Hand-over note: visit to the farm dealer group, spraying drone

The customer sells through forty rural dealers to spray contractors and large growers. They want an agricultural spraying drone under their own brand, 30,000 a year. It must hover over a crop and carry 40 litres (40 kg) of liquid.

What they asked for:
- Ready to fly but empty, 60 kg at most.
- It starts from a pad 3.5 m square. For the road, one person folds it without tools to fit a trailer floor of 2.0 by 1.5 m.
- At least 6 minutes of hover with a full tank, on one charge.
- If one rotor stops, it still comes down under control.
- The battery is changed by one person without tools and weighs 15 kg at most.
- The pilot changes droplet size from the ground. Nothing drips when spraying stops, and the pilot sees how much liquid is left.
- The filler opening is at least 75 mm clear, for buckets.
- It survives a landing at three times its full weight.
- It holds a crop row to a few centimetres and notices obstacles ahead and behind.
- Pesticide, fertiliser, dust and rain, 0 to 45 °C, rinsed daily.

Their last supplier's drones came back with broken arms and corroded plugs. A dealer must be able to change an arm within an hour. It travels to the dealer in one crate.

Price: 15,000 dollars to the farmer with one battery, which leaves us about 6,000 to build it.

Our side: we make outdoor power equipment. In house we have paint, board assembly, machining, moulding, presses, tube work and die casting. Suppliers nearby do composites, blow and rotational moulding, forgings, extrusions, rubber, sheet metal, springs, motors, cells and sensors.

The designer's answer:

## What 90 kg in the air asks for

I plan on 50 kg empty plus 40 kg of liquid: 90 kg, or 883 N. The load cases are:
- hover, 221 N at each of four lifting points;
- a 2 g pull-up, 442 N at each;
- a 3 g landing shared evenly, 90 × 9.81 × 3 / 4 = 662 N on each leg.

## Rotors inside a 3.5 m pad

| Layout | Largest rotor | Disc area | Result |
|---|---|---|---|
| Four, flat | 1.75 m | 9.6 m² | least power, but one stopped rotor brings it down |
| Six in a ring | 1.19 m | 6.7 m² | six arms to hinge and latch; after a failure four rotors carry 221 N each |
| Eight in a ring | 1.02 m | 6.5 m² | eight arms |
| Four pairs, one rotor above the other | 1.372 m chosen | 5.9 m² | four arms, eight motors |

The pairs win. Their area is about a tenth below the flat eight's, but they need half the arms, and every hinge and latch saved serves the price.

If one rotor stops, its partner and the diagonal pod can give 150 N each, and the other two pods 291 N each. No rotor then exceeds about 150 N, against 110 N in hover.

## Power, torque and minutes

Ideal hover power is 883^1.5 / √(2 × 1.2 × 5.9) = 7.0 kW. At 60% overall efficiency that is 11.7 kW, or 224 A at 52.2 V: 28 A a motor.

| Axis | Need | Available |
|---|---|---|
| Lift rotor | about 7 N m in hover, at an estimated 1,800 rpm | 9 N m lasting, 16 N m peak |
| Atomizer | 0.06 N m at 14,000 rpm = 88 W | 90 W motor |
| Pump | 0.1 N m at 9,000 rpm = 94 W | 100 W motor |

The two small motors have only 2% and 6% to spare, and no spray rate is given: it must be asked of the customer and their size worked out from it.

Direct-drive outrunners with 100 × 33 mm stators need no gearbox. Each bell runs on two 6805 bearings on a fixed hollow shaft, so a spray hose or an aerial lead can pass down the middle. With the electronics the drone draws about 230 A, so fourteen cells of 30 Ah give 30 / 230 × 60 = 7.8 minutes.

## Arms that fold past each other

The rotor axis stands 750 mm from its hinge pin. In hover the tube carries 221 × 0.626 = 138 N m at the socket's end. A 50 × 46 mm tube has a section modulus of 3,480 mm³, so it sees 40 MPa, or 80 MPa at 2 g. Aluminium, with about 275 MPa yield, would also bear that, but four such tubes weigh 0.9 kg more. Here I pay for plain carbon tube.

The pins lean 9° back, so the folded front arms lie under the rear ones. Springy cradles on the beams hold them.

A threaded collar would leave the tightness to the user. I use an over-centre toggle, set at the factory by an eccentric to 1,500 N. It acts 51 mm from the pin, which gives 76 N m. The rotors are rolled about their arms, 13° in front and 7° behind, so that thrust presses each open arm onto its stop. What works against the front latches is the arm's own weight on the leaning pin: with about 6.5 kg an arm, a 3 g landing gives at most 6.5 × 9.81 × 3 × sin 9° × 0.75 = 22 N m. Reed switches keep the rotors stopped until all four latches are shut.

## A frame that takes tank and battery from above

Two extruded beams, 22 × 60 mm, join two cast cross frames that hold the hinges. One large casting would need a far bigger die and machine. Spring pins round the M6 screws square the frame and take the arms' twist in shear.

The tank hangs between the beams on four load cells, which report the remaining liquid. The battery slides down behind it on two tapered guides. They carry its weight, so its floating socket doesn't.

Two bent tube loops form the skids. At 3 g a foot bends its leg with at most 662 N × 95 mm = 63 N m. On 670 mm³ that is 94 MPa, or 188 MPa on two feet, against about 275 MPa yield.

## Drops instead of jets

Fixed nozzles need changing by hand for another droplet size. A spinning disc changes it with speed: 76 mm at 14,000 rpm has a rim speed of 56 m/s. One hangs under each rear pod, in the rotors' wash. A valve opened by flyweights shuts when the disc stops. The pumps drive their impellers by magnets through a closed wall, so their shafts need no seal against pesticide.

## What 30,000 a year makes cheap

| Pieces | Material | Process and what it asks |
|---|---|---|
| Cross frames, arm sockets, motor mounts, bases, bells, controller cases | A380 | die-cast with draft and cores; machined only at fits, seating faces, holes and threads |
| Side beams | 6061-T6 | extruded in three cells, mitred, drilled |
| Skid loops | 6061-T6 | one tube size and bend radius; bent soft, then aged |
| Blades | fibre-filled PA6 | moulded over a spar, because one thick shot would sink |
| Controller covers, tee clamps, guides, lances, shrouds | PA6-GF30 | moulded |
| Nose and tail covers | PC-ABS | moulded, 2.5 mm walls |
| Battery case and lid | PC-ABS V0 | moulded |
| Tank | HDPE, 2.8 mm | blown |
| Cradles, feet | TPU | moulded |
| Motor and lance shafts | stainless 303 | turned, seats ground |
| Hinge pins | 23MnB4 | headed, hardened, ground |

Price decides two of these. At 480,000 blades a year, laid-up carbon is out. A rotationally moulded tank needs a much longer cycle than a blown one.

Bought: cells, stators and magnet rings, bearings, carbon tubes, radars, cameras, satellite aerials, pump and atomizer motors, flow meter, connectors and fasteners.

## Current, signals and liquid across the hinge

The battery plugs into a power board in the tail. That board feeds the rear arms, and AWG6 pairs along the beams feed the nose board and front arms. Each motor has its own AWG10 pair. The bundle crosses beside the hinge pin and runs inside the tube. An 8 mm hose joins it in the rear arms. Boards are varnished and plugs packed with contact grease, against the corrosion that caused returns.

## Building it, and changing an arm

1. Pin and screw the frame; add brackets, cradles, guides and load cells.
2. Mount the boards.
3. Build and try each arm on the bench, then pin it to the frame and plug it in.
4. Close the nose and tail; fit skids and tank.
5. Close the pods; fit blades and lances, then drop in the battery.

To change an arm, the dealer opens the nose or tail, frees the arm's cables from board and clip (at the rear also the hose), and removes the latch bolt and hinge pin. The new arm's latch is then set to 1,500 N again with its eccentric.

## Check against the note

| Target | Verdict |
|---|---|
| 40 litres, 40 kg | to be tested: hover torque carries 40 kg, but the tank's volume is still to be measured |
| 60 kg empty | met: 50 kg planned, about 51 kg with all wiring |
| 3.5 m pad | met: about 3.1 × 2.8 m over the rotors |
| Folded into 2.0 × 1.5 m, no tools | met: about 1.6 × 1.1 m, blades turned back |
| 6 minutes | not shown: 7.8 to flat, but 6.3 with a fifth left, on an assumed 60% efficiency; to be flown, with larger cells if it falls short |
| One rotor stopped | to be tested; 150 N takes about 9.5 N m, over the lasting 9, so the motors' heating must be worked out |
| Battery 15 kg, no tools | met: about 12 kg, one spring catch |
| Droplet size, no drip, liquid left | to be tested |
| 75 mm filler | met: 86 mm |
| 3 g landing | not met yet: the load cells go past their rating; legs and frame are to be tested, and there the rear leg seats are the worst place, an estimated 110 MPa in A380, which yields at about 160; two feet alone would double it, so the seats must be thickened |
| Row keeping, obstacles | satellite aerials, radars and cameras fitted; to be tested |
| Chemicals, rain, 0 to 45 °C | to be tested |
| Arm within an hour | to be timed |
| No broken arms or corroded plugs | not shown: fatigue at the tubes' screw holes, glue joints and cast hinges has to be calculated, then tested; greased plugs to be tested |
| One crate | follows from the folded size; crate to be drop-tested |
| 30,000 a year | processes chosen for it; machine hours still to be planned |
| 6,000 dollars | not costed; four arms, castings, moulded blades and a blown tank serve it, but the parts must be priced before release |

Trade-offs I accept, except where I name a change:
- With wiring, a full drone weighs about 91 kg, slightly above my motor sizing; hover then takes 7.1 of the lasting 9 N m.
- At 3 g the load cells see about 33 kg each on average, against a 30 kg rating. Cells with a higher rating must go in, chosen once the uneven share is worked out; they may read the liquid more coarsely.
- The motor leads have no fuses of their own; they rely on the battery's trip and its 450 A link. Each AWG10 pair needs a fuse at its board, rated to carry a full climb but to open before the lead burns and before the battery trips, which would stop all eight rotors; a blown one stops a single rotor. Whether the battery's switch transistors bear a short that long is to be tested.
- There is no stop button on board; the remote control stops the rotors. What the drone does when that link drops is open and must be settled first.
- The latches have no second safety catch. Each shut handle must get one, released by hand, so that a snag or shaking can't let an arm fold in flight; it adds a movement to the folding.
- The cells are glued in, so a worn battery is replaced whole.

The model that follows doesn't have these yet, and all four hold up its release:
- handle catches;
- motor fuses, with the battery's trip set to wait for them;
- stronger load cells;
- thicker rear leg seats.

design.py (build123d, millimetres) builds the pieces and their assembly, and ends with product, the parts list, where each made piece names the folder of its shop programs. Its other words: bodies: what moves as one, the first standing still; joins: how the copies of a body hold; joints: a tree, each at 0 in the pose drawn; flexible: thin and springy; stops: copies that meet at the end of a range; loops: pins that close a linkage; order: each copy with the way it comes from, and how far; show: about six seconds of the product at work; bends: pressed aside as the other moves; carries: the load of its use; yearly: how many are made in a year; spec: the ratings, loads, sizes and flows of such a product; drives: what moves each axis; tools: tool points with their payload; balances: it walks, flies, swims or balances; harnesses: wires and cables with their ends, holds and runs, cut to length. Part 1 of 5:

FILE: design.py
"""Coaxial spraying drone: four folding arms, eight rotors, a 40 litre tank and two rotary atomizers. The nose points to -y."""

from collections import defaultdict, namedtuple
from functools import cache
from math import acos, atan2, cos, degrees, radians, sin, tan

from build123d import *


# ---------------------------------------------------------------- main sizes

FRAME_Z, FRAME_RISE = 558, 10  # middle of the side beams, which rise toward the tail
HINGE_X, HINGE_Y = 217, 284  # hinge pins, across and along the frame
HINGE_BACK, HINGE_OUT = 9, 2.5  # lean of the pins: folded, the front arms lie under the rear ones
SWEEP = {"front": 30, "rear": 38}  # open arm, from square to the frame
FOLDED = 86  # folded arm, from square to the frame
CANT = {"front": 13, "rear": 7}  # rotor axes, rolled about the arm
ARM_LENGTH, ARM_OFFSET = 750, -18  # rotor axis from the hinge pin, along and across the arm
TUBE_D, TUBE_WALL = 50, 2
ROTOR_D = 1372
DRAFT = 1
WALL = 2.5  # covers
GLUE_PLAY = 0.1
SLIT = 0.6  # between the halves of a clamp

ADD, CUT, COMMON = Mode.ADD, Mode.SUBTRACT, Mode.INTERSECT
X, Y, Z = Vector(1, 0, 0), Vector(0, 1, 0), Vector(0, 0, 1)
SIDES = (1, -1)
ENDS = ("front", "rear")
PITCH = {3: 0.5, 4: 0.7, 5: 0.8, 6: 1, 8: 1.25}  # ISO 261
CLEARANCE = {3: 3.4, 4: 4.5, 5: 5.5, 6: 6.4, 8: 8.2}

FRAME = Pos(0, 0, FRAME_Z) * Rot(FRAME_RISE, 0, 0)
BEAM_ANGLE = FRAME_RISE + HINGE_BACK
CROSS = {end: FRAME * Rot(turn, 0, 0) * Pos(0, -HINGE_Y, 0) * Rot(-BEAM_ANGLE, 0, 0) for end, turn in zip(ENDS, (0, 180))}
TAIL = Pos(CROSS["rear"].position)

# ---------------------------------------------------------------- features

Bore = namedtuple("Bore", "at along d depth kind", defaults=["drill"])  # kind: drill, ream, tap (blind) or tap through


def slope(angle):
    return tan(radians(angle))


def point(place, *at):
    return (place * Pos(*at)).position


def way(place, *direction):
    return (point(place, *direction) - place.position).normalized()


def polar(r, angle, z=0):
    return Vector(r * cos(radians(angle)), r * sin(radians(angle)), z)


def oblong(w, h, r=0, x=0, y=0):
    return [(x + i * w / 2, y + j * h / 2, r) for i, j in ((1, -1), (1, 1), (-1, 1), (-1, -1))]


def across(half):
    """An outline from its right half."""
    return half + [(-p[0], *p[1:]) for p in reversed(half)]


def over(half):
    """An outline from its upper half."""
    return half + [(p[0], -p[1], *p[2:]) for p in reversed(half)]


def outline(corners):
    """A sketch through corners (x, y) or (x, y, radius)."""
    if sum(a[0] * b[1] - a[1] * b[0] for a, b in zip(corners, corners[1:] + corners[:1])) < 0:
        corners = corners[::-1]
    with BuildSketch() as sketch:
        Polygon(*[c[:2] for c in corners], align=None)
        for radius in sorted({c[2] for c in corners if c[2:] and c[2]}):
            fillet([sketch.vertices().sort_by_distance((*c[:2], 0))[0] for c in corners if c[2:] == (radius,)], radius)
    return sketch.sketch


def pad(corners, z0, z1, on=Plane.XY, taper=DRAFT, mode=ADD):
    """An extrusion that has its full size at z0 and narrows toward z1."""
    root = Plane((0, 0, z0), z_dir=Z * (z1 - z0))
    with BuildPart() as prism:
        extrude(Pos(0, 0, z0) * outline(corners), abs(z1 - z0), root.z_dir)
        if taper:
            draft(prism.faces().sort_by(Axis.Z)[1:-1], root, taper)
    add(on.location * prism.part, mode=mode)


def pads(corners, half, on=Plane.XY, taper=DRAFT):
    """An extrusion to both sides of a parting plane."""
    for side in SIDES:
        pad(corners, 0, side * half, on, taper)


def pockets(corners, mouth, floor, on=Plane.XY, taper=2 * DRAFT):
    """A pocket from each side of a parting plane."""
    for side in SIDES:
        pad(corners, side * mouth, side * floor, on, taper, CUT)


def turned(corners, on=Plane.XY, mode=ADD):
    """A section (r, z) revolved about the plane's normal."""
    with BuildPart() as ring:
        revolve(Plane.XZ * outline(corners), Axis.Z)
    add(on.location * ring.part, mode=mode)


def post(x, y, d, z0, z1, on=Plane.XY, taper=DRAFT, mode=ADD):
    """A round boss or cored hole, d across at z0."""
    turned([(0, z0), (d / 2, z0), (d / 2 - abs(z1 - z0) * slope(taper), z1), (0, z1)], Plane(on.location * Pos(x, y)), mode)


def pin(x, y, d, z0, z1, on=Plane.XY, mode=ADD):
    post(x, y, d, z0, z1, on, 0, mode)


def hole(x, y, d, z0, z1, on=Plane.XY):
    post(x, y, d, z0, z1, on, 0, CUT)


def block(x0, x1, y0, y1, z0, z1, on=Plane.XY, mode=ADD):
    pad([(x0, y0), (x1, y0), (x1, y1), (x0, y1)], z0, z1, on, 0, mode)


def drilled(bores):
    """Machined holes with the drill's point; a blind thread is drilled three pitches deeper at its core size."""
    for b in bores:
        r, section = b.d / 2, [(0, 0), (b.d / 2, 0), (b.d / 2, b.depth)]
        if b.kind == "tap":
            r -= PITCH[b.d] / 2
            section += [(r, b.depth), (r, b.depth + 3 * PITCH[b.d])]
        turned(section + [(0, section[-1][1] + 0.6 * r)], Plane(b.at, z_dir=b.along), CUT)


def faceted(facets, radius, wall=0):
    """A block cut by facets (a point, the outward normal) and their mirror images, with rounded edges; with wall, the room inside."""
    with BuildPart() as hull:
        Box(1600, 1600, 1600)
        for (x, y, z), (i, j, k) in facets:
            for side in SIDES if i else (1,):
                out = Vector(side * i, j, k).normalized()
                split(bisect_by=Plane(Vector(side * x, y, z) - out * radius, z_dir=out), keep=Keep.BOTTOM)
        offset(amount=radius - wall, kind=Kind.ARC)
    return hull.part


def piped(corners, radius, d, on=Plane.XY, mode=ADD):
    """A round section swept along straights and bends of one radius."""
    with BuildPart() as pipe:
        with BuildLine() as path:
            FilletPolyline(*corners, radius=radius)
        with BuildSketch(Plane(corners[0], x_dir=Z, z_dir=Vector(corners[1]) - Vector(corners[0]))):
            Circle(d / 2)
        sweep(path=path.wire())
    add(on.location * pipe.part, mode=mode)


def sleeve(d, bore, z0, z1):
    with BuildPart() as part:
        turned([(bore / 2, z0), (d / 2, z0), (d / 2, z1), (bore / 2, z1)])
    return part.part


# ---------------------------------------------------------------- arm hinge and latch
# Arm coordinates: the hinge pin is z, x runs out along the arm, and the arm folds toward +y.

PIN_D, PIN_PLAY, PIN_THREAD, PIN_HEAD, PIN_HEAD_HIGH, PIN_TAIL = 10, 0.04, 8, 15, 5, 13
BUSH_D, BUSH_LONG, BUSH_FLANGE = 12, 12, 1  # flanged composite bush 10 x 12 x 12
LUG_HALF, LUG_R, LUG_WINDOW = 26, 11.5, 20.9
CHEEK_GAP, SOCKET_HALF = LUG_HALF + BUSH_FLANGE + 0.05, 34
STOP_X, BLOCK_END, TUBE_START, SOCKET_END = 28, 52, 56, 124
TUBE_SEAT = TUBE_D + 0.2  # bond line
LOCK_X, LOCK_SEAT = 104, 31  # screws that pin the tube
LATCH_PIN, DOWEL_PRESS = 6, 0.03
LINK_ROOT, HANDLE_ROOT, KNEE = Vector(21, -53), Vector(58, -58), Vector(112, -61.5)  # shut, the toggle lies 1.5 past centre
LINK_LENGTH = (KNEE - LINK_ROOT).length
# The link turns on an eccentric, which is set with a spanner until the shut toggle pulls with 1500 N, and is then clamped by its bolt
ECCENTRIC_D, FORK_HALF, ECCENTRIC_FLATS, THROW = 12, 21.2, 10, 1
ECCENTRIC_HALF, ECCENTRIC_LEAD = FORK_HALF - 0.07, 0.5
LINK_BOLT, WINDOW_FLOOR = LINK_ROOT + Y * THROW, -46
LINK_HALF, LINK_SEAT, HANDLE_HALF, EAR_HALF = 20.2, 25.5, 11, 5
SOCKET_GAP, SOCKET_POCKET = oblong(80, 2 * CHEEK_GAP - 0.5, 0, -16), oblong(49, 38, 6, -17.5)
SOCKET_GRID = [(35, -15), (35, 15), (45, -15), (45, 0), (45, 15)]
FOLD_STOP = Vector(32, 29)  # a peg that meets the side beam when the arm is folded
SOCKET_BORES = [
    Bore((0, 0, SOCKET_HALF), -Z, PIN_D, 2 * SOCKET_HALF + 2, "ream"),
    Bore(HANDLE_ROOT + Z * EAR_HALF, -Z, LATCH_PIN + 0.1, 2 * EAR_HALF + 1),
    *[Bore((LOCK_X, ARM_OFFSET, s * LOCK_SEAT), Z * -s, 5, 9, "tap through") for s in SIDES],
]


def handle_swing(fold):
    """How far the handle stands open when the arm is folded by that angle."""
    reach, lever = LINK_ROOT.rotate(Axis.Z, -fold) - HANDLE_ROOT, KNEE - HANDLE_ROOT
    corner = acos((reach.length**2 + lever.length**2 - LINK_LENGTH**2) / (2 * reach.length * lever.length))
    return (degrees(atan2(lever.Y, lever.X) - atan2(reach.Y, reach.X) - corner)) % 360


def tube_seat(mouth, floor, on):
    """The bored seat of an arm tube, with its lead-in."""
    r, inward = TUBE_SEAT / 2, 0.8 if floor > mouth else -0.8
    turned([(0, mouth), (r + 0.8, mouth), (r, mouth + inward), (r, floor), (0, floor)], on, CUT)


@cache
def arm_socket_casting():
    axis = Plane.YZ.shift_origin((0, ARM_OFFSET, 0))
    with BuildPart() as part:
        pads([(-15, 15, 14), (-15, -7, 14), (STOP_X, -45.5, 4), (BLOCK_END, -47.5, 3), (BLOCK_END, 15, 3)], SOCKET_HALF)
        turned([(0, 50), (28.8, 50), (28.8, 86), (28, 89), (28, SOCKET_END), (0, SOCKET_END)], axis)
        pads([(51, -44), (51, -65, 4.5), (65, -65, 4.5), (65, -44)], EAR_HALF)
        for s in SIDES:
            post(LOCK_X, ARM_OFFSET, 12, s * 24, s * LOCK_SEAT, taper=3)
        pockets([(11, 11, 2), (12, -2, 2), (25, -14, 2), (25, 11, 2)], SOCKET_HALF, SOCKET_HALF - 2)
        pockets([(1, -14, 2), (25, -36, 2), (25, -19, 2), (10, -6, 2)], SOCKET_HALF, SOCKET_HALF - 2)
        for y in (-2, -30):
            pockets(oblong(14, 24, 3, 39.5, y), SOCKET_HALF, 24, taper=3)
        pad(SOCKET_GAP, -16, STOP_X, Plane.YZ, mode=CUT)
        pad(SOCKET_POCKET, STOP_X - 1, 49, Plane.YZ, 2, CUT)
        turned([(0, 49), (21, 49), (22.6, TUBE_START), (24.2, TUBE_START), (24.95, SOCKET_END), (0, SOCKET_END)], axis, CUT)
        for x, z in SOCKET_GRID:
            pad(oblong(7, 12, 1.5, x, z), -15.5, -10.5, Plane.XZ, 4, CUT)
        post(FOLD_STOP.X, 0, 7, -14, -FOLD_STOP.Y, Plane.XZ, 2)
    return part.part


def make_arm_socket():
    with BuildPart() as part:
        add(arm_socket_casting())
        block(-20, STOP_X, -60, 20, -CHEEK_GAP, CHEEK_GAP, mode=CUT)
        tube_seat(SOCKET_END, TUBE_START, Plane.YZ.shift_origin((0, ARM_OFFSET, 0)))
        drilled(SOCKET_BORES)
    return part.part


HANDLE_SLOT, HANDLE_FORK = 9.5, oblong(30, 2 * EAR_HALF + 0.9)
HANDLE_TOE = ARM_OFFSET - TUBE_D / 2 - HANDLE_ROOT.Y  # it lies on the tube
# A magnet in the toe works a reed switch inside the tube; the rotors don't start until all four handles lie shut
TOE, TOE_MAGNET_D, TOE_MAGNET_HIGH, TOE_MAGNET_SUNK, REED = Vector(76.5, HANDLE_TOE), 4, 3, 0.2, (16, 4)
REED_ASIDE = 5  # the magnet's pole faces one blade of the switch, so that its flux runs through the contact
REED_AT = Vector((HANDLE_ROOT + TOE).X - REED_ASIDE, ARM_OFFSET - TUBE_D / 2 + TUBE_WALL + GLUE_PLAY + REED[1] / 2)
HANDLE_BORES = [
    *[Bore(at + Z * HANDLE_HALF, -Z, LATCH_PIN - DOWEL_PRESS, 2 * HANDLE_HALF + 2, "ream") for at in (Vector(), KNEE - HANDLE_ROOT)],
    Bore(TOE, -Y, TOE_MAGNET_D + GLUE_PLAY, TOE_MAGNET_HIGH + TOE_MAGNET_SUNK),
]


@cache
def latch_handle_casting():
    with BuildPart() as part:
        pads([(-6.5, 6.5, 6), (-6.5, -6.5, 6), (58, -11, 8), (78, -1, 10), (100, -4, 2), (100, 2, 2), (82, 6, 2), (80, HANDLE_TOE, 1.5), (73, HANDLE_TOE, 1.5), (69, 7, 3), (42, 4, 10)], HANDLE_HALF)
        pockets([(14, 2.5, 2), (14, -5, 2), (46, -7, 2), (46, 1, 2)], HANDLE_HALF, 2, taper=3)
        pockets([(61, 3.5, 1.5), (61, -6.5, 1.5), (77, 1.5, 1.5), (76, 8, 1)], HANDLE_HALF, 2, taper=3)
        for s in SIDES:
            post(*tuple(KNEE - HANDLE_ROOT)[:2], 5.4, s * HANDLE_HALF, 0, taper=2, mode=CUT)
        pad(HANDLE_FORK, -7, HANDLE_SLOT, Plane.YZ, mode=CUT)
    return part.part


def make_latch_handle():
    with BuildPart() as part:
        add(latch_handle_casting())
        drilled(HANDLE_BORES)
    return part.part


LINK_EYE, LINK_BIG_EYE, LINK_BACK = 7, 9.3, 18
LINK_CHANNEL = over([(-12, 17), (44, 17), (69, 11.4), (104, 11.4)])
LINK_BORES = [Bore((x, 0, LINK_HALF), -Z, d + 0.1, 2 * LINK_HALF + 1) for x, d in ((0, ECCENTRIC_D), (LINK_LENGTH, LATCH_PIN))]


@cache
def latch_link_casting():
    tip, eye = LINK_LENGTH + LINK_EYE, LINK_BIG_EYE
    with BuildPart() as part:
        pads(over([(-10, LINK_HALF), (45, LINK_HALF), (70, 14.8), (102, 14.8)]), LINK_BACK + 1, Plane.XZ)
        pad([(-eye - 0.3, 0), (0.3 - eye, eye, 8.5), (4, eye, 5), (9, LINK_EYE - 0.5), (tip - 1, LINK_EYE, 6), (tip, 0), (tip - 1, -LINK_EYE, 6), (68, -8, 6), (54, -LINK_BACK, 3), (4, -LINK_BACK, 3),
             (0.3 - eye, -7, 8.5)], -25, 25, taper=0, mode=COMMON)
        pad(LINK_CHANNEL, -eye - 1, LINK_BACK - 3, Plane.XZ, mode=CUT)
    return part.part


def make_latch_link():
    with BuildPart() as part:
        add(latch_link_casting())
        drilled(LINK_BORES)
    return part.part


ECCENTRIC_BORES = [Bore((0, THROW, ECCENTRIC_HALF), -Z, LATCH_PIN + 0.1, 2 * ECCENTRIC_HALF + 1)]
SPANNER_WIDE = 12.7


def make_latch_eccentric():
    with BuildPart() as part:
        turned(over([(0, ECCENTRIC_HALF), (ECCENTRIC_D / 2 - ECCENTRIC_LEAD, ECCENTRIC_HALF), (ECCENTRIC_D / 2, ECCENTRIC_HALF - ECCENTRIC_LEAD)]))
        for s in SIDES:
            block(s * ECCENTRIC_FLATS / 2, s * ECCENTRIC_D, -7, 7, -SPANNER_WIDE / 2, SPANNER_WIDE / 2, mode=CUT)
        drilled(ECCENTRIC_BORES)
    return part.part


PIN_SHANK = 2 * SOCKET_HALF - 2


def make_hinge_pin():
    r = (PIN_D - PIN_PLAY) / 2
    with BuildPart() as part:
        with BuildSketch():
            RegularPolygon(PIN_HEAD / 2, 6, major_radius=False)
        extrude(amount=PIN_HEAD_HIGH)
        turned([(0, 0), (r, 0), (r, -PIN_SHANK + 1), (PIN_THREAD / 2, -PIN_SHANK), (PIN_THREAD / 2, -PIN_SHANK - PIN_TAIL), (0, -PIN_SHANK - PIN_TAIL)])
    return part.part


def make_hinge_bush():
    with BuildPart() as part:
        turned([(PIN_D / 2, BUSH_FLANGE), (9, BUSH_FLANGE), (9, 0), (BUSH_D / 2, 0), (BUSH_D / 2, 1.8 - BUSH_LONG), (BUSH_D / 2 - 0.4, 1 - BUSH_LONG), (PIN_D / 2, 1 - BUSH_LONG)])
    return part.part


# ---------------------------------------------------------------- motor pod
# Pod coordinates: the rotor axis is z, x runs out along the arm.

MOUNT_HALF, MOUNT_WIDE, MOUNT_MOUTH, TUBE_END, MOUNT_LOCK = 62, 31, -78, -31, -64
MOTOR_SCREWS = [(i * 18, j * 18) for i in SIDES for j in SIDES]
PILOT_D = 28  # the shaft's collar centres the motor on its mount
MOUNT_CORE = [(0, -15), (19.5, -15), (20.5, TUBE_END), (24.2, TUBE_END), (24.8, MOUNT_MOUTH), (0, MOUNT_MOUTH)]
MOUNT_WINDOWS = [across([(22, s * 48, 4), (8, s * 19, 4)]) for s in SIDES]
MOUNT_BORES = [
    *[Bore((MOUNT_LOCK, 0, s * LOCK_SEAT), Z * -s, 5, 9, "tap through") for s in SIDES],
    Bore((26, 0, 0), -X, 22, 7),
]


def arm_tube(roll):
    """Roll-wrapped carbon tube, cut and drilled by its supplier; the holes at the tip set the rotors' cant."""
    with BuildPart() as part:
        add(Plane.YZ * sleeve(TUBE_D, TUBE_D - 2 * TUBE_WALL, TUBE_START, ARM_LENGTH + TUBE_END))
        hole(LOCK_X, 0, 5.1, -30, 30)
        for x in (MOUNT_LOCK, ESC_X):
            hole(ARM_LENGTH + x, 0, 5.1, -30, 30, Plane(Rot(roll, 0, 0)))
    return part.part


BUNG_X, BUNG_LONG, BUNDLE = -96, 16, {"front": 15, "rear": 18}


def cable_bung(end):
    return sleeve(TUBE_D - TUBE_WALL, BUNDLE[end], -BUNG_LONG / 2, BUNG_LONG / 2)


@cache
def motor_mount_casting():
    top = MOUNT_HALF + 1
    with BuildPart() as part:
        pads(across([(37, -top), (37, -52, 4), (25, -14, 12), (25, 14, 12), (37, 52, 4), (37, top)]), MOUNT_WIDE, Plane.XZ)
        pin(0, 0, 57, -22, MOUNT_MOUTH, Plane.YZ)
        for s in SIDES:
            post(MOUNT_LOCK, 0, 12, s * 24, s * LOCK_SEAT, taper=3)
        pads(over([(-24, 20), (-36, 58), (-55, 26)]), 2.5, Plane.XZ)
        pockets(across([(32.2, -55, 4), (20.2, -14, 12), (20.2, 14, 12), (32.2, 55, 4)]), MOUNT_WIDE, 0, Plane.XZ, 1.2)
        turned(MOUNT_CORE, Plane.YZ, CUT)
        for corners in MOUNT_WINDOWS:
            pad(corners, 38, 15, Plane.YZ, 2, CUT)
    return part.part


def make_motor_mount():
    with BuildPart() as part:
        add(motor_mount_casting())
        block(-90, 90, -50, 50, -MOUNT_HALF, MOUNT_HALF, mode=COMMON)
        tube_seat(MOUNT_MOUTH, TUBE_END, Plane.YZ)
        hole(0, 0, PILOT_D + 0.1, -70, 70)
        for s in SIDES:
            for x, y in MOTOR_SCREWS:
                hole(x, y, 5, s * 52, s * 70)
        drilled(MOUNT_BORES)
    return part.part


SHROUD = [(57, 67), (57, 61.5, 2), (66, 55, 5), (78, 22, 12)]  # upper half of the outer section
SHROUD_ROOM = [(55, 68), (55, 60.5, 4), (64.3, 53.8, 3), (76, 21.7, 10)]
SHROUD_WINDOW = oblong(60, 62, 0, -70)
SHROUD_SCREWS = [(x, 40) for x in (-56, 56)]


@cache
def shroud_room():
    with BuildPart() as hollow:
        turned(over([(0, 68)] + SHROUD_ROOM))
        for x, z in SHROUD_SCREWS:
            post(x, z, 12.6, -70, 0, Plane.XZ, mode=CUT)
            post(x, -z, 12.6, -70, -12, Plane.XZ, mode=CUT)
            post(x, -z, 7.5, -12, 0, Plane.XZ, mode=CUT)
            for s in SIDES:  # ribs that lie against the mount's sides and the motors' feet
                pad(oblong(2, 5, 0, x / 2, s * (MOUNT_HALF - 2.5)), -60, -MOUNT_WIDE - 0.1, Plane.XZ, 0.6, CUT)
    return hollow.part


def make_shroud_half():
    """Both halves are alike: the screws of one go into the bosses of the other."""
    with BuildPart() as part:
        turned(over([(0, 67)] + SHROUD))
        add(shroud_room(), mode=CUT)
        split(bisect_by=Plane.XZ, keep=Keep.BOTTOM)
        pad(SHROUD_WINDOW, 1, -56, Plane.XZ, mode=CUT)
        for x, z in SHROUD_SCREWS:
            post(x, z, 9.4, -70, -2.5, Plane.XZ, mode=CUT)
            hole(x, z, 3.8, -3, 1, Plane.XZ)
            post(x, -z, 9.4, -70, -14, Plane.XZ, mode=CUT)
            post(x, -z, 2.9, 0, -12, Plane.XZ, 0.6, CUT)
    return part.part


# ---------------------------------------------------------------- speed controller
# Controller coordinates: x along the arm, z from the lid out through the fins.

ESC_X, ESC_Y = -136, 27.5  # in the pod
ESC_LONG, ESC_HIGH, ESC_FLOOR, ESC_DEEP, ESC_FIN, FIN_CORNER = 104, 52, 19.6, 21.5, 36, 6
ESC_SCREW, ESC_COVER_SCREW = 34, 25
ESC_BOARD = (94, 44)
BOARD = 1.6
PAD_FREE, PAD_GAP = 1.5, 1.1  # thermal pads, free and squeezed
ESC_BOARD_Z = ESC_FLOOR - PAD_GAP
ESC_PARTS_Z = ESC_BOARD_Z - BOARD
# The link capacitors stand on a board of their own, which is bedded on the lid and feeds the bridge through two pillars
BANK_BOARD, PILLARS, PILLAR_D, PILLAR_PIN, PILLAR_HIGH = (56, 43), [(24, s * 7) for s in SIDES], 4, 2.6, 15
BANK_Z = ESC_PARTS_Z - PILLAR_HIGH - BOARD
ESC_PLUG_X = 58
ESC_NOTCHES = [oblong(12, 42, 0, ESC_LONG / 2), oblong(12, 24, 0, -ESC_LONG / 2)]  # for the header and the position light
ESC_BORES = [
    *[Bore((i * ESC_SCREW, 0, ESC_FLOOR), Z, 3, 8, "tap") for i in SIDES],
    *[Bore((i * ESC_SCREW, j * ESC_HIGH / 2, ESC_COVER_SCREW), Y * -j, 3, 8.7, "tap") for i in SIDES for j in SIDES],
]


@cache
def controller_case_casting():
    with BuildPart() as part:
        pad(oblong(ESC_LONG, ESC_HIGH, 4), 0, ESC_FIN)
        for x in (3, 9, 15, 21, 27.5, 40.5, 46.5):
            for s in SIDES:
                pad(oblong(4.5, 70, 0, s * x), ESC_FIN, ESC_DEEP, taper=1.5, mode=CUT)
        for s in SIDES:
            split(bisect_by=Plane((0, s * ESC_HIGH / 2, ESC_FIN - FIN_CORNER), z_dir=(0, s, 1)), keep=Keep.BOTTOM)
        pad(oblong(ESC_LONG - 4.4, ESC_HIGH - 4.4, 2), 0, ESC_FLOOR, taper=2, mode=CUT)
        for notch in ESC_NOTCHES:
            pad(notch, 0, ESC_PARTS_Z, taper=2, mode=CUT)
    return part.part


def make_controller_case():
    with BuildPart() as part:
        add(controller_case_casting())
        drilled(ESC_BORES)
    return part.part


def make_controller_lid():
    """Its two wells press the board onto the thermal pad"""
    with BuildPart() as part:
        pad(oblong(ESC_LONG, ESC_HIGH, 4), 0, -2)
        for s in SIDES:
            post(s * ESC_SCREW, 0, 10, 0, ESC_PARTS_Z)
            post(s * ESC_SCREW, 0, 7, -2, ESC_PARTS_Z - 2, mode=CUT)
            hole(s * ESC_SCREW, 0, CLEARANCE[3], 0, 20)
            pad(oblong(88, 1.4, 0, 0, s * 22.8), 0, 2.5)
        pad(oblong(44, 40, 2, -4), 0, BANK_Z)
    return part.part


TAB_THICK, TAB_PLAY = 1.8, 0.2  # heavy terminals are soldered into plated slots


def tabs(spots, z, mode=ADD):
    """Tabs (x, y, length) through a board whose underside is at z, or the slots for them."""
    play = TAB_PLAY * (mode == CUT)
    for x, y, long in spots:
        with BuildPart() as tab:
            with BuildSketch(Plane((x, y, z))):
                SlotOverall(long + play, TAB_THICK + play)
            extrude(amount=BOARD)
        add(tab.part, mode=mode)


def bare_board(size, holes, slots=()):
    with BuildPart() as part:
        pad(oblong(*size, 2), 0, BOARD, taper=0)
        for x, y in holes:
            hole(x, y, 3.2, 0, BOARD)
        tabs(slots, 0, CUT)
    return part.part


ESC_BOARD_HOLES = [(s * ESC_SCREW, 0) for s in SIDES]


def make_controller_board():
    return bare_board(ESC_BOARD, ESC_BOARD_HOLES)


def make_capacitor_board():
    with BuildPart() as part:
        add(bare_board(BANK_BOARD, []))
        for x, y in PILLARS:
            hole(x, y, PILLAR_PIN + TAB_PLAY, 0, BOARD)
    return part.part


def make_link_header():
    with BuildPart() as part:
        pad(oblong(PILLAR_D + 1, 19, 2, PILLARS[0][0]), 6, 10, taper=0)
        for x, y in PILLARS:
            pin(x, y, PILLAR_PIN, 0, BOARD)
            pin(x, y, PILLAR_D, BOARD, BOARD + PILLAR_HIGH)
    return part.part


def thermal_pad(size, holes, d):
    with BuildPart() as part:
        pad(oblong(*size, 2), 0, PAD_FREE, taper=0)
        for x, y in holes:
            hole(x, y, d, 0, PAD_FREE)
    return part.part


def make_controller_header():
    """Sealed header: supply socket, signal socket and three phase sockets."""
    with BuildPart() as part:
        pad(oblong(14, 41.8, 0, 48), 0, ESC_PARTS_Z, taper=2)
        pad(oblong(48, 24, 3, 0, 12), ESC_LONG / 2 + 0.1, ESC_PLUG_X, Plane.YZ, 0)
    return part.part


LENS_WIDE, LENS_HIGH, LENS_WALL = 43, 34, 1.8


def make_light_lens():
    with BuildPart() as part:
        pad(oblong(LENS_WIDE, LENS_HIGH, 4), 0, 9, taper=4)
        fillet(part.faces().sort_by(Axis.Z)[-1].edges(), 2.5)
        pad(oblong(LENS_WIDE - 2 * LENS_WALL, LENS_HIGH - 2 * LENS_WALL, 4 - LENS_WALL), 0, 9 - LENS_WALL, taper=4, mode=CUT)
    return part.part


COVER_Z, COVER_WALL, COVER_LONG = ESC_HIGH / 2 + 0.2, 2, 112
COVER_SCREWS = [(i * ESC_SCREW, j * (ESC_Y + ESC_COVER_SCREW)) for i in SIDES for j in SIDES]


def make_controller_cover():
    """One above and one below: screwed to both controllers, their saddles close round the tube and their pegs key into it.
    They end at the fins' roots, so that the rotors blow through the fins."""
    seat, edge, ear = ESC_HIGH / 2 - (ESC_COVER_SCREW - 3) * slope(DRAFT), ESC_Y + ESC_DEEP, ESC_Y + ESC_COVER_SCREW + 4.2
    rim = [(16.5, 66, 2), (16.5, edge, 1), (ESC_SCREW - 4.2, edge, 1), (ESC_SCREW - 4.2, ear, 4), (ESC_SCREW + 4.2, ear, 4), (ESC_SCREW + 4.2, edge, 1), (COVER_LONG / 2, edge, 5)]
    with BuildPart() as part:
        pad(across(over(rim)), COVER_Z, COVER_Z + COVER_WALL, taper=3)
        for s in SIDES:
            pad(oblong(29, 2, 0, 0, s * 64.9), COVER_Z, SLIT / 2, taper=0.7)
        for x in (-50, -17, 50):
            pad(oblong(2.4, TUBE_D + 0.6, 0, x), COVER_Z, 11)
        hole(0, 0, TUBE_D, -60, 60, Plane.YZ)
        post(0, 0, 5, COVER_Z, TUBE_D / 2 - TUBE_WALL)
        for x, y in COVER_SCREWS:
            pin(x, y, 7, COVER_Z, seat)
            hole(x, y, CLEARANCE[3], 20, 30)
        for x in (14, 26, 38):
            for s in SIDES:
                pad(oblong(6.5, 17, 3, x, s * 19), COVER_Z + COVER_WALL, COVER_Z, taper=3, mode=CUT)
    return part.part


# ---------------------------------------------------------------- lift motor and rotor
# Motor coordinates: z = 0 on the mount. The hollow shaft stands still and the bell runs on it

MOTOR_D, STATOR_D, STATOR_BORE, STATOR_Z, STATOR_HIGH, SLOTS, MAGNETS = 110, 100, 72, 11, 33, 36, 42
SHAFT_D, SHAFT_BORE, BEARING_D, BEARING_WIDE = 25, 20, 37, 7  # bearing 6805
BASE_FLOOR, HUB_LOW, HUB_TOP, HUB_D = 3.5, 19, 56, 45
BELL_UNDER, BELL_TOP, YOKE_BORE = 49.5, 52.5, 106
CLIP_GROOVE, CLIP_WIDE = 23.9, 1.3  # DIN 471 25 x 1.2
SHAFT_END, LANCE_SHAFT_END, LANCE_GROOVE, LANCE_GROOVE_D = 60, 112, (100, 104), 23
PIVOT_R, POST_TOP = 42, 61.5
# The bolt is tight on a spacer. The blade turns on that in two steel-backed bushes, which a squeezed rubber washer presses with 250 N
PIVOT_D, PIVOT_LONG, EYE_BORE, EYE_PRESS, BLADE_BUSH_LONG = 12, 16, 14, 0.04, 7
WASHER_D, WASHER_FREE, WASHER_FITTED = 20, 2, 1.7
ROOT_HIGH = PIVOT_LONG - 2 * BUSH_FLANGE - WASHER_FITTED
BLADE_Z = POST_TOP + BUSH_FLANGE + ROOT_HIGH / 2
WASHER_Z, CLAMP_UNDER = POST_TOP + 2 * BUSH_FLANGE + ROOT_HIGH, POST_TOP + PIVOT_LONG
CLAMP_SEAT, CLAMP_TOP, CLAMP_R, CLAMP_HOLE = CLAMP_UNDER + 3.5, CLAMP_UNDER + 6.5, 23, 28
FAN_D, FAN_TOP = 134, 59.5
FAN_SCREWS = [polar(46, 45 + 90 * k) for k in range(4)]
LEAD_R = 44  # where the phase leads leave, on +y
DRAINS = [oblong(9, 4.5, 2, 0, s * MOUNT_WIDE) for s in SIDES]  # past the mount's edges, on the sides to which the rotor is canted
BASE_BORES = [Bore((x, y, BASE_FLOOR), -Z, CLEARANCE[5], 5) for x, y in MOTOR_SCREWS]
BELL_BORES = [
    *[Bore((s * PIVOT_R, 0, POST_TOP), -Z, 8, 15, "tap through") for s in SIDES],
    *[Bore(at + Z * BELL_TOP, -Z, 3, 5, "tap through") for at in FAN_SCREWS],
]


@cache
def motor_base_casting():
    r = STATOR_BORE / 2
    with BuildPart() as part:
        turned([(11.6, -0.5), (55.6, -0.5), (55.4, 5), (52.5, 5), (52.2, BASE_FLOOR), (r + 2, BASE_FLOOR, 1), (r + 1.8, STATOR_Z + 0.5), (r + 0.8, STATOR_Z + 0.5), (r + 0.3, 40), (r - 1.8, 40),
                (r - 2.6, BASE_FLOOR, 1.5), (16.5, BASE_FLOOR, 1.5), (16, 15), (14.2, 17), (14.1, HUB_LOW + 0.5), (12.1, HUB_LOW + 0.5)])
        with PolarLocations(0, 8):
            pad(oblong(22, 11, 3, 0, LEAD_R + 0.8), 5, -1, taper=3, mode=CUT)
        for drain in DRAINS:
            pad(drain, 5, -1, taper=3, mode=CUT)
    return part.part


def make_motor_base():
    r = STATOR_BORE / 2
    with BuildPart() as part:
        add(motor_base_casting())
        turned([(SHAFT_D / 2 + 0.5, 0), (MOTOR_D / 2, 0), (MOTOR_D / 2, STATOR_Z), (r - 0.03, STATOR_Z), (r - 0.03, 39.5), (r - 1.03, 40.5), (20, 40.5), (20, HUB_LOW), (SHAFT_D / 2, HUB_LOW), (SHAFT_D / 2, 0.5)], mode=COMMON)
        drilled(BASE_BORES)
    return part.part


SHAFT_PRESS, COLLAR, LANCE_PEG = 0.06, 3, 93
JOURNAL_D = SHAFT_D - 0.014  # 25 g6 out to the free end: the inner rings stand still, so the bell slides on by hand and lifts off the motor's screws
SPACER_D, SPACER_BORE, SPACER_LONG = 28.575, 25.27, HUB_TOP - HUB_LOW - 2 * BEARING_WIDE  # tube 1 1/8 x 0.065 inch between the inner rings
LANCE_SHAFT_BORES = [Bore((0, SHAFT_D / 2, LANCE_PEG), -Y, 4.1, SHAFT_D + 1)]


def motor_shaft(end, grooves):
    r, tight = JOURNAL_D / 2, (SHAFT_D + SHAFT_PRESS) / 2
    with BuildPart() as part:
        turned([(SHAFT_BORE / 2, -COLLAR), (PILOT_D / 2, -COLLAR), (PILOT_D / 2, 0), (tight, 0), (tight, HUB_LOW - 2), (r, HUB_LOW - 1),
                (r, end - 0.5), (r - 0.5, end), (SHAFT_BORE / 2, end)])
        for d, z0, z1 in [(CLIP_GROOVE, HUB_TOP, HUB_TOP + CLIP_WIDE), *grooves]:
            add(sleeve(30, d, z0, z1), mode=CUT)
    return part.part


def make_motor_shaft():
    return motor_shaft(SHAFT_END, [])


def make_lance_shaft():
    with BuildPart() as part:
        add(motor_shaft(LANCE_SHAFT_END, [(LANCE_GROOVE_D, *LANCE_GROOVE)]))
        drilled(LANCE_SHAFT_BORES)
    return part.part


def make_bearing_spacer():
    return sleeve(SPACER_D, SPACER_BORE, 0, SPACER_LONG)


def make_shaft_grommet():
    """Keeps the hose or the aerial's lead off the shaft's edge"""
    r = SHAFT_BORE / 2
    with BuildPart() as part:
        turned([(r - 2, -2, 1.5), (r + 2.5, -2), (r + 2.5, 0), (r + 0.3, 0), (r + 0.3, 7), (r - 0.5, 8), (r - 2, 8)])
    return part.part


def make_stator():
    with BuildPart() as part:
        with BuildSketch(Plane.XY.offset(STATOR_Z - 4)):
            with PolarLocations(43.8, SLOTS):
                Rectangle(10, 5.8)
        extrude(amount=STATOR_HIGH + 7.5)
        add(sleeve(STATOR_D, STATOR_BORE, STATOR_Z, STATOR_Z + STATOR_HIGH))
    return part.part


def make_magnet_ring():
    with BuildPart() as part:
        with BuildSketch(Plane.XY.offset(STATOR_Z)):
            with PolarLocations(52, MAGNETS):
                Rectangle(3, 6.4)
        extrude(amount=STATOR_HIGH)
        add(sleeve(MOTOR_D, YOKE_BORE, STATOR_Z - 0.5, BELL_UNDER))
    return part.part


BELL_SPIGOT, BEARING_SHOULDER, BEARING_SEAT = 45, 34, BEARING_D - 0.02  # 37 N7


@cache
def motor_bell_casting():
    r = HUB_D / 2
    with BuildPart() as part:
        turned([(18, HUB_LOW - 0.5), (r - 1, HUB_LOW - 0.5), (r, BELL_UNDER, 2), (50.5, BELL_UNDER), (50.8, BELL_SPIGOT), (53.4, BELL_SPIGOT), (53.6, BELL_UNDER - 0.5), (55.5, BELL_UNDER - 0.5), (55.6, BELL_TOP),
                (r + 0.2, BELL_TOP), (r, HUB_TOP + 0.5), (18, HUB_TOP + 0.5), (17.8, 49.5), (17.2, 49.5), (BEARING_SHOULDER / 2 - 0.2, 37), (17.2, 25.5), (17.8, 25.5)])
        for s in SIDES:
            post(s * PIVOT_R, 0, 19, BELL_TOP, POST_TOP + 0.5, taper=3)
            post(s * PIVOT_R, 0, 6, POST_TOP + 0.5, BELL_UNDER, taper=2, mode=CUT)
        for angle in (60, 90, 120, 240, 270, 300):
            post(*tuple(polar(35, angle))[:2], 14, BELL_TOP, BELL_UNDER, taper=3, mode=CUT)
    return part.part


def make_motor_bell():
    r = YOKE_BORE / 2 - 0.03
    with BuildPart() as part:
        add(motor_bell_casting())
        turned([(0, HUB_LOW), (r, HUB_LOW), (r, BELL_UNDER), (MOTOR_D / 2, BELL_UNDER), (MOTOR_D / 2, POST_TOP), (27, POST_TOP), (27, HUB_TOP), (0, HUB_TOP)], mode=COMMON)
        for mouth, inward in ((HUB_LOW, 1), (HUB_TOP, -1)):
            turned([(0, mouth), (BEARING_SEAT / 2 + 0.4, mouth), (BEARING_SEAT / 2, mouth + 0.4 * inward), (BEARING_SEAT / 2, mouth + BEARING_WIDE * inward), (0, mouth + BEARING_WIDE * inward)], mode=CUT)
        drilled(BELL_BORES)
    return part.part


def make_circlip():
    with BuildPart() as part:
        with BuildSketch():
            with Locations((0, -0.6)):
                Circle(15.6)
            Circle(CLIP_GROOVE / 2, mode=CUT)
            with Locations((0, 14)):
                Rectangle(3, 8, mode=CUT)
        extrude(amount=1.2)
    return part.part


def make_fan_disc():
    """Its vanes draw air through the windings and the bell's windows."""
    under = FAN_TOP - 1.8
    with BuildPart() as part:
        with PolarLocations(0, 24, 7.5):
            pad(oblong(13, 1.3, 0, 59.5), under, BELL_TOP)
        turned([(24, under), (FAN_D / 2, under), (FAN_D / 2, FAN_TOP), (24.1, FAN_TOP)])
        for at in FAN_SCREWS:
            post(at.X, at.Y, 7, under, BELL_TOP)
            hole(at.X, at.Y, CLEARANCE[3], BELL_TOP, FAN_TOP)
        for s in SIDES:
            hole(s * PIVOT_R, 0, 19.5, under, FAN_TOP)
    return part.part


CLAMP_BORES = [Bore((s * PIVOT_R, 0, CLAMP_SEAT), -Z, CLEARANCE[8], 5) for s in SIDES]


@cache
def blade_clamp_casting():
    with BuildPart() as part:
        ear = over([(25, 13, 14), (PIVOT_R + 13, 13, 12)])
        pad([(0, 38, 27), *ear, (0, -38, 27), *[(-x, -y, r) for x, y, r in ear]], CLAMP_UNDER, CLAMP_SEAT)
        post(0, 0, 2 * CLAMP_R, CLAMP_UNDER, HUB_TOP)
        post(0, 0, 2 * CLAMP_R + 2, CLAMP_SEAT, CLAMP_TOP, taper=35)
        post(0, 0, 40, HUB_TOP, CLAMP_TOP - 3, taper=2, mode=CUT)
        hole(0, 0, CLAMP_HOLE, CLAMP_UNDER, CLAMP_TOP)
        for s in SIDES:
            turned([(7.8, CLAMP_SEAT), (11.5, CLAMP_SEAT), (10.5, CLAMP_SEAT + 3), (8.2, CLAMP_SEAT + 3)], Plane((s * PIVOT_R, 0, 0)))
    return part.part


def make_blade_clamp():
    with BuildPart() as part:
        add(blade_clamp_casting())
        drilled(CLAMP_BORES)
    return part.part


def make_blade_bush():
    bore, r, end = PIVOT_D / 2 + 0.03, (EYE_BORE + EYE_PRESS) / 2, BUSH_FLANGE - BLADE_BUSH_LONG
    with BuildPart() as part:
        turned([(bore, BUSH_FLANGE), (WASHER_D / 2, BUSH_FLANGE), (WASHER_D / 2, 0), (r, 0), (r, end + 0.6), (r - 0.2, end), (bore, end)])
    return part.part


def make_hub_cap():
    r = CLAMP_HOLE / 2
    with BuildPart() as part:
        turned([(0, 2), (19, 2, 1.3), (19, 0), (r, 0), (r - 0.05, -3), (r + 0.6, -3.3), (r - 0.5, -5), (r - 1.5, -5), (r - 1.7, 0), (0, 0)])
    return part.part


# From the pivot: distance, chord, leading edge, thickness, pitch angle.
# The section is solid and thickest well forward: lift can't twist it into a stall below 3200 rpm.
BLADE = [(7, 28, 14, 11.8, 0), (20, 30, 15, 11.8, 0), (36, 33, 16, 11.4, 3), (60, 42, 18, 10.8, 9), (95, 58, 23, 10, 15), (140, 73, 27, 9.2, 18), (190, 78, 29, 8.6, 16),
         (260, 73, 28, 7.7, 13.5), (350, 63, 25, 6.5, 11), (450, 52, 21, 5.2, 9), (530, 43, 18, 4.1, 7.8), (590, 36.5, 15.3, 3.3, 7.1), (625, 32.3, 13.8, 2.8, 6.7), (ROTOR_D / 2 - PIVOT_R, 30, 13, 2.5, 6.5)]
FOIL = [(0.07, 0.68), (0.27, 1), (0.63, 0.56)]  # thickness along the chord
FOIL_STEPS = [0, 0.12, 0.33, 0.66, 1]
BLADE_EDGE, EYE_D, CONING, BLADE_GATE = 0.8, 32, 2, (3.6, 3)
# So thick a section would sink in one shot: a spar with the eye is moulded first, and the blade fuses over it in the same nylon
SPAR, SPAR_SHARE, SPAR_EYE_D, SPAR_EYE_HIGH, SPAR_HUB_D = BLADE[:10], 0.44, 27, 4.4, 18.4
BLADE_FOLD = 115  # the neck meets the clamp's hub
BLADE_BORES = [Bore(Z * ROOT_HIGH / 2, -Z, EYE_BORE, ROOT_HIGH + 2, "ream")]


def foil_line(station, hand, places, share):
    """Points along a station's chord, that share of the thickness above its camber line."""
    x, chord, lead, thick, pitch = station
    rise = max(x - BLADE[3][0], 0) * slope(CONING)
    camber = min(max(x - BLADE[4][0], 0) / 250, 0.4)  # clear of the fan disc, the round neck flows into a cambered foil
    return [(hand * (lead - u * chord), rise + (lead - u * chord) * slope(pitch) + (camber + share) * t * (thick - BLADE_EDGE) + share * BLADE_EDGE) for u, t in places]


def eye_disc(d, high, relief):
    turned([(0, high / 2), (d / 2 - relief, high / 2), (d / 2, 0), (d / 2 - relief, -high / 2), (0, -high / 2)], Plane(Rot(0, 0, 180)))


@cache
def spar_moulding(hand):
    """hand 1 turns anticlockwise seen from above."""
    with BuildPart() as part:
        for station in SPAR:
            with BuildSketch(Plane.YZ.offset(station[0])):
                Polygon(*foil_line(station, hand, FOIL, SPAR_SHARE / 2), *foil_line(station, hand, FOIL[::-1], -SPAR_SHARE / 2), align=None)
        loft(ruled=True)
        eye_disc(SPAR_EYE_D, SPAR_EYE_HIGH, 0.1)
        eye_disc(SPAR_HUB_D, ROOT_HIGH, 0.2)
        for s in SIDES:
            post(0, 0, EYE_BORE - 0.3, s * ROOT_HIGH / 2, 0, mode=CUT)
        block(-EYE_D, 0.15 - SPAR_EYE_D / 2, -5, 5, -5, 5, mode=CUT)  # where the gate is trimmed
    return part.part


def spar(hand):
    with BuildPart() as part:
        add(spar_moulding(hand))
        drilled(BLADE_BORES)
    return part.part


def spar_insert(hand):
    """With the witness of its gate."""
    with BuildPart() as part:
        add(spar(hand))
        pad(oblong(*BLADE_GATE), 1 - SPAR_EYE_D / 2, -SPAR_EYE_D / 2, Plane.YZ, 0)
    return part.part


@cache
def blade_outside(hand):
    with BuildPart() as part:
        for station in BLADE:
            top, bottom = (foil_line(station, hand, [(0, 0), *FOIL, (1, 0)], s / 2) for s in SIDES)
            with BuildSketch(Plane.YZ.offset(station[0])):
                with BuildLine():
                    add(Edge.make_spline(top, parameters=FOIL_STEPS))
                    Line(top[-1], bottom[-1])
                    add(Edge.make_spline(bottom, parameters=FOIL_STEPS))
                    Line(bottom[0], top[0])
                make_face()
        loft()
        eye_disc(EYE_D, ROOT_HIGH, 0.3)
        drilled(BLADE_BORES)
        block(-EYE_D, 0.15 - EYE_D / 2, -5, 5, -5, 5, mode=CUT)
    return part.part


def blade(hand):
    with BuildPart() as part:
        add(blade_outside(hand))
        add(spar_insert(hand), mode=CUT)
    return part.part


def make_blade_spar_ccw():
    return spar(1)


def make_blade_spar_cw():
    return spar(-1)


def make_blade_ccw():
    return blade(1)


def make_blade_cw():
    return blade(-1)


def make_aerial():
    with BuildPart() as part:
        turned([(0, -16), (SHAFT_BORE / 2 - GLUE_PLAY, -16), (SHAFT_BORE / 2 - GLUE_PLAY, 0), (12, 0), (12, 28, 3), (8, 40), (5.5, 122, 4), (0, 122)])
    return part.part


# ---------------------------------------------------------------- lance and atomizer

LANCE_TOP, LANCE_CRANK, ATOMIZER_Z, LANCE_D = -148, -58, -386, 30  # in the pod
LANCE_PATH = [(0, LANCE_TOP), (0, -250), (LANCE_CRANK, -340), (LANCE_CRANK, ATOMIZER_Z + 12)]
LANCE_SCREWS = [(s * 18, -155) for s in SIDES] + [(17.5, -232), (-17.5, -232), (-58.7, -308.8), (-29.3, -327.8)]
CUP_D, CUP_DEEP, DISC_D, DISC_Z, SPOUT_R, CUP_SCREW = 52, 42, 76, -53, 18, -8
# Flyweights on the spindle's tail open the valve, whatever the pressure: the discs are started first, the air leaves the hose and the tank floods the pump
VALVE_FOOT, ATOMIZER_MOTOR_HIGH, SPINDLE_TAIL = (16.5, 8), 27, 4
CUP_BORES = [Bore((0, s * CUP_D / 2, CUP_SCREW), Y * -s, 2.3, 9) for s in SIDES]


def lance_room(mode):
    r = CUP_D / 2
    piped(LANCE_PATH, 40, SHAFT_D, Plane.XZ, mode)
    turned([(0, 18), (12, 18), (r - 2, 3.8), (r - 2, 0), (r - 0.15, 0), (r, -16), (0, -16)], Plane((LANCE_CRANK, 0, ATOMIZER_Z)), mode)

def lance_slit(mode):
    block(-30, 30, -SLIT / 2, SLIT / 2, LANCE_TOP - 40, LANCE_TOP + 2, mode=mode)


def lance_half(side):
    """The half on that side of y = 0; its bead lies in the shaft's groove, its peg in the cross hole, and its bell holds the atomizer."""
    bell, r = Plane((LANCE_CRANK, 0, ATOMIZER_Z)), CUP_D / 2
    with BuildPart() as part:
        piped(LANCE_PATH, 40, LANCE_D, Plane.XZ)
        turned([(0, LANCE_TOP), (16.5, LANCE_TOP), (16.5, -182), (14, -188), (0, -188)])
        turned([(0, 20), (14, 20), (r + 2.5, 3, 3), (r + 2.5, -15), (0, -15)], bell)
        split(bisect_by=Plane.XZ, keep=Keep.BOTTOM if side > 0 else Keep.TOP)
        for x, z in LANCE_SCREWS:
            post(x, z, 9 if side > 0 else 8.5, 0, -3 if side > 0 else 8, Plane.XZ)
        lance_room(CUT)
        with BuildSketch(Plane.XZ):
            with Locations((LANCE_GROOVE_D / 2 + 1.1, -MOUNT_HALF - sum(LANCE_GROOVE) / 2)):
                Rectangle(2, 3.9)
        revolve(axis=Axis((0, 0, 0), Z * side), revolution_arc=180)
        for x, z in LANCE_SCREWS:
            hole(x, z, 3.2 if side > 0 else 2.3, -9, 9, Plane.XZ)
        hole(LANCE_CRANK, ATOMIZER_Z + CUP_SCREW, 3.2, -40, 40, Plane.XZ)
        lance_slit(CUT)
        pin(0, -MOUNT_HALF - LANCE_PEG, 4, -side * (SHAFT_D / 2 + 1), -side * SHAFT_BORE / 2, Plane.XZ)
    return part.part


def make_lance_screw_half():
    return lance_half(1)


def make_lance_boss_half():
    return lance_half(-1)


@cache
def atomizer_cup_moulding():
    r, floor = CUP_D / 2, -CUP_DEEP
    with BuildPart() as part:
        turned([(3.5, floor), (r - 2.4, floor, 1), (r - 2, 0), (r - 0.15, 0), (r + 0.25, floor + 1, 2), (41.93, floor - 1, 2), (42, floor - 6), (40, floor - 6), (39.8, floor - 3), (r, floor - 2), (3.5, floor - 2)])
        for s in SIDES:
            pad(oblong(6, 6.6, 1, 0, s * (r - 4.4)), floor, -2, taper=0.6)
            hole(0, s * 8, CLEARANCE[3], floor - 3, floor)
        hole(SPOUT_R, 0, 7.3, floor - 3, floor)
        hole(*VALVE_FOOT, CLEARANCE[3], floor - 3, floor)
    return part.part


def make_atomizer_cup():
    with BuildPart() as part:
        add(atomizer_cup_moulding())
        drilled(CUP_BORES)
    return part.part


def make_atomizer_motor():
    with BuildPart() as part:
        turned([(3.05, 0), (13.5, 0), (13.5, ATOMIZER_MOTOR_HIGH, 2), (2.05, ATOMIZER_MOTOR_HIGH), (2.05, 22), (3.05, 22)])
        for s in SIDES:
            hole(0, s * 8, 3, 0, 6)
    return part.part


def make_atomizer_spindle():
    seat, tail = DISC_Z + CUP_DEEP + 5, ATOMIZER_MOTOR_HIGH + SPINDLE_TAIL
    with BuildPart() as part:
        turned([(0, tail), (2, tail), (2, 21.95), (3, 21.95), (3, seat), (2.5, seat), (2.5, seat - 4.5), (2, seat - 4.5), (2, seat - 11), (0, seat - 11)])
        block(2.05, 3, -3, 3, seat - 5, seat, mode=CUT)
        block(1.5, 3, -3, 3, ATOMIZER_MOTOR_HIGH, tail, mode=CUT)
    return part.part


def make_drip_valve():
    with BuildPart() as part:
        turned([(0, SPINDLE_TAIL + 0.5), (2.05, SPINDLE_TAIL + 0.5), (2.05, 0), (12, 0), (12, 14, 2), (3.5, 14), (3.5, 18), (0, 18)])
        piped([(6, 8), (SPOUT_R, 8), (SPOUT_R, -34)], 5, 7, Plane.XZ)
        pin(*VALVE_FOOT, 7, -ATOMIZER_MOTOR_HIGH, 9 - ATOMIZER_MOTOR_HIGH)
        block(16, 19, 0, VALVE_FOOT[1], -ATOMIZER_MOTOR_HIGH, 9 - ATOMIZER_MOTOR_HIGH)
        hole(*VALVE_FOOT, 3, -ATOMIZER_MOTOR_HIGH, 7.5 - ATOMIZER_MOTOR_HIGH)
        piped([(0, 19), (0, 8), (SPOUT_R, 8), (SPOUT_R, -35)], 5, 5, Plane.XZ, CUT)
    return part.part


def make_atomizer_disc():
    with BuildPart() as part:
        with PolarLocations(0, 24):
            pad(oblong(11, 1.2, 0, 29), 1.6, 4.2)
        turned([(0, 0), (DISC_D / 2 - 3, 0), (DISC_D / 2 - 3.1, 1.6), (4.7, 1.6, 1), (4.5, 5), (0, 5)])
        hole(0, 0, 5.1, 0, 5)
        block(2.1, 3, -2, 2, 0, 5)
    return part.part


def make_atomizer_ring():
    """Welded on the disc's ribs; its teeth cut the film of liquid a second time."""
    with BuildPart() as part:
        with PolarLocations(0, 36):
            pad(oblong(1.6, 1.6, 0, DISC_D / 2 - 1.1), 0, -3)
        turned([(23, 0), (DISC_D / 2, 0), (DISC_D / 2 - 0.1, 1.5), (23, 1.5)])
    return part.part


# ---------------------------------------------------------------- centre frame
# Cross frame coordinates: x across, -y away from the tank, z along the hinge pins. The rear one lies upside down.

BEAM_IN, BEAM_WIDE, BEAM_HIGH = 168, 22, 60
BEAM_OUT, BEAM_X = BEAM_IN + BEAM_WIDE, BEAM_IN + BEAM_WIDE / 2
FLANGE, WEB, CROSS_END = 16, 1.5, 196  # half widths
BEAM_END = HINGE_Y - (FLANGE + 0.6) / cos(radians(BEAM_ANGLE))
BEAM_SECTION = oblong(BEAM_WIDE, BEAM_HIGH, 2)
SCREW_ROW = 21  # screws cross the beam in its narrow cells, so that their heads bear on two webs
BEAM_CELLS = [oblong(16, 7.6, 1, 0, s * SCREW_ROW) for s in SIDES] + [oblong(18, 29, 1)]
BEAM_SCREWS = [(-252, SCREW_ROW), (-248, -SCREW_ROW), (-211, SCREW_ROW), (-211, -SCREW_ROW)]  # y, z at the front end
# Each of these screws passes through a spring pin, which squares the frame and takes the arm's twist in shear
SHEAR_PIN, SHEAR_PIN_WALL, SHEAR_PIN_LONG, SHEAR_PIN_SEAT, EAR_THICK = 8, 0.75, 24, 3.5, 11.5
EAR_IN = BEAM_IN - EAR_THICK
EAR_CORES, EAR_CORE_DEEP = {"front": [(167.6, s * 22) for s in SIDES], "rear": [(167.6, -22)]}, 12
EAR_SLOT, EAR_POCKET, EAR_RIM = oblong(4, 44, 1.8, 161.6), 6, 24.5  # the ear is a box at its root, and further out a web with a rim and four bosses
END_BAY = [over([(169.1, 17.3, 1), (189.5, 1.5, 1)]), *[[(173, s * 22.5, 1), (188, s * 20.7, 1), (188, s * 7.6, 1)] for s in SIDES]]  # diagonal ribs take the arm's twist
EAR_END, FLANGE_THICK = -201, {"middle": 3.6, "end": 5.5}
LEG_SPLAY, LEG_X, LEG_SHELF, LEG_SCREW = 6.5, 167, 37, 22.5
GUSSET_X, GUSSET_THICK, GUSSET_FOOT, GUSSET_TOP, GUSSET_LEAN = 157.5, 3.6, -4, 26, 60  # props the rear leg's shelf, in line with the ear's inner wall
SHELF_CORE = oblong(7, 4, 1.8, 165.6, 20)  # this core of the ear is flat, so that it draws past the shelf and its outer thread
BRACKET_X, BRACKET_SCREWS = 76, {"front": (-20, 20), "rear": (9, 24)}
CONNECTOR_X = 45.5  # two more brackets stand under the ears of the battery's connector
BRACKETS = {"front": (BRACKET_X,), "rear": (BRACKET_X, CONNECTOR_X)}
FEED_HOLE, CLIP_POST, CLIP_SEAT = (143, 9), (155, -18), 25  # x, z in the web
GROMMET_D, BUSH_SEAT = 22, 19.05
LUG = Pos(HINGE_X, 0, 0) * Rot(0, HINGE_OUT, 0)
CRADLE_AT, CRADLE_WIDE = 170, 22  # along the folded arm
CRADLE = point(LUG * Rot(0, 0, FOLDED), CRADLE_AT, ARM_OFFSET, 0)
CRADLE_SCREWS = [CRADLE.Y * slope(BEAM_ANGLE) + s * SCREW_ROW / cos(radians(BEAM_ANGLE)) for s in SIDES]
BATTERY = Pos(0, 183, 420)
GUIDE_SCREWS = [(182, -SCREW_ROW), (189.5, SCREW_ROW)]  # y, z on the beam
LOAD_CELLS, LOAD_CELL_HIGH, LOAD_CELL_SCREWS = (-135, 88), 14, (-24, -12)
LOAD_PLATE, PLATE_CORNER = (-3, 47), 8


def beam_to_cross(x, y, z):
    return point(CROSS["front"].inverse() * FRAME, x, y, z)


def cross_to_beam(x, y, z):
    return point(FRAME.inverse() * CROSS["front"], x, y, z)


def cross_half_height(x):
    """The flanges lean by the legs' splay, so the leg sockets stand square on them."""
    return 26.5 + (CROSS_END - max(abs(x), 110)) * slope(LEG_SPLAY)


def leg_plane(side):
    """The plane of a leg loop: its origin on the front seat, x toward the tail, y up."""
    return CROSS["front"] * Pos(side * LEG_X, 0, -cross_half_height(LEG_X)) * Rot(0, -side * LEG_SPLAY, 0) * Plane.YZ.location


def leg_seat(end, side):
    """The middle of a leg socket's seat and the way into the cross frame, in that frame's coordinates."""
    if end == "front":
        return Vector(side * LEG_X, 0, -cross_half_height(LEG_X)), Z.rotate(Axis.Y, -side * LEG_SPLAY)
    flank = Axis((0, -LEG_SHELF, REAR_SEAT_Z), X.rotate(Axis.Y, side * LEG_SPLAY))
    return Plane(CROSS["rear"].inverse() * leg_plane(side)).intersect(flank), -Z.rotate(Axis.Y, side * LEG_SPLAY)


REAR_SEAT_Z = 26.5 + CROSS_END * slope(LEG_SPLAY) - 1


def leg_screws(end, side):
    at, inward = leg_seat(end, side)
    return [(at + inward.cross(Y) * s * LEG_SCREW, inward) for s in SIDES]


def cross_frame_bores(end):
    bores = []
    for side in SIDES:
        lug = hinge_place(end, side)
        bores += [Bore(point(lug, 0, 0, LUG_HALF), -way(lug, Z), BUSH_D, 2 * LUG_HALF + 2, "ream"), Bore(point(lug, LINK_BOLT + Z * LUG_HALF), -way(lug, Z), LATCH_PIN + 0.1, 2 * LUG_HALF + 1)]
        for y, z in BEAM_SCREWS:
            at = beam_to_cross(side * BEAM_IN, y, z)
            bores += [Bore(at, X * -side, SHEAR_PIN, SHEAR_PIN_SEAT), Bore(at, X * -side, 6, EAR_THICK + 3, "tap through")]
        bores += [Bore(at, inward, 5, 10, "tap" if end == "front" else "tap through") for at, inward in leg_screws(end, side)]
        bores.append(Bore(clip_place(side).position, Y, 3, 8, "tap"))
    return bores


def clip_place(side):
    return Plane((side * CLIP_POST[0], -CLIP_SEAT, CLIP_POST[1]), x_dir=Z, z_dir=-Y).location


def lug_place(side):
    return Pos(side * HINGE_X, 0, 0) * Rot(0, side * HINGE_OUT + (side < 0) * 180, 0)


def hinge_place(end, side):
    """An open arm's coordinates in its cross frame; on the left the same pieces lie upside down."""
    return lug_place(side) * Rot(0, 0, -SWEEP[end])


def on_beam(y, z, r):
    return (*tuple(beam_to_cross(0, y, z))[1:], r)


def ear_pocket(grown=0):
    return [(FLANGE + 3 - grown, -22.5 - grown, 2), *[on_beam(EAR_END - 4 + grown, s * (EAR_RIM + grown), 3) for s in (-1, 1)], (FLANGE + 3 - grown, 32.5 + grown, 3)]
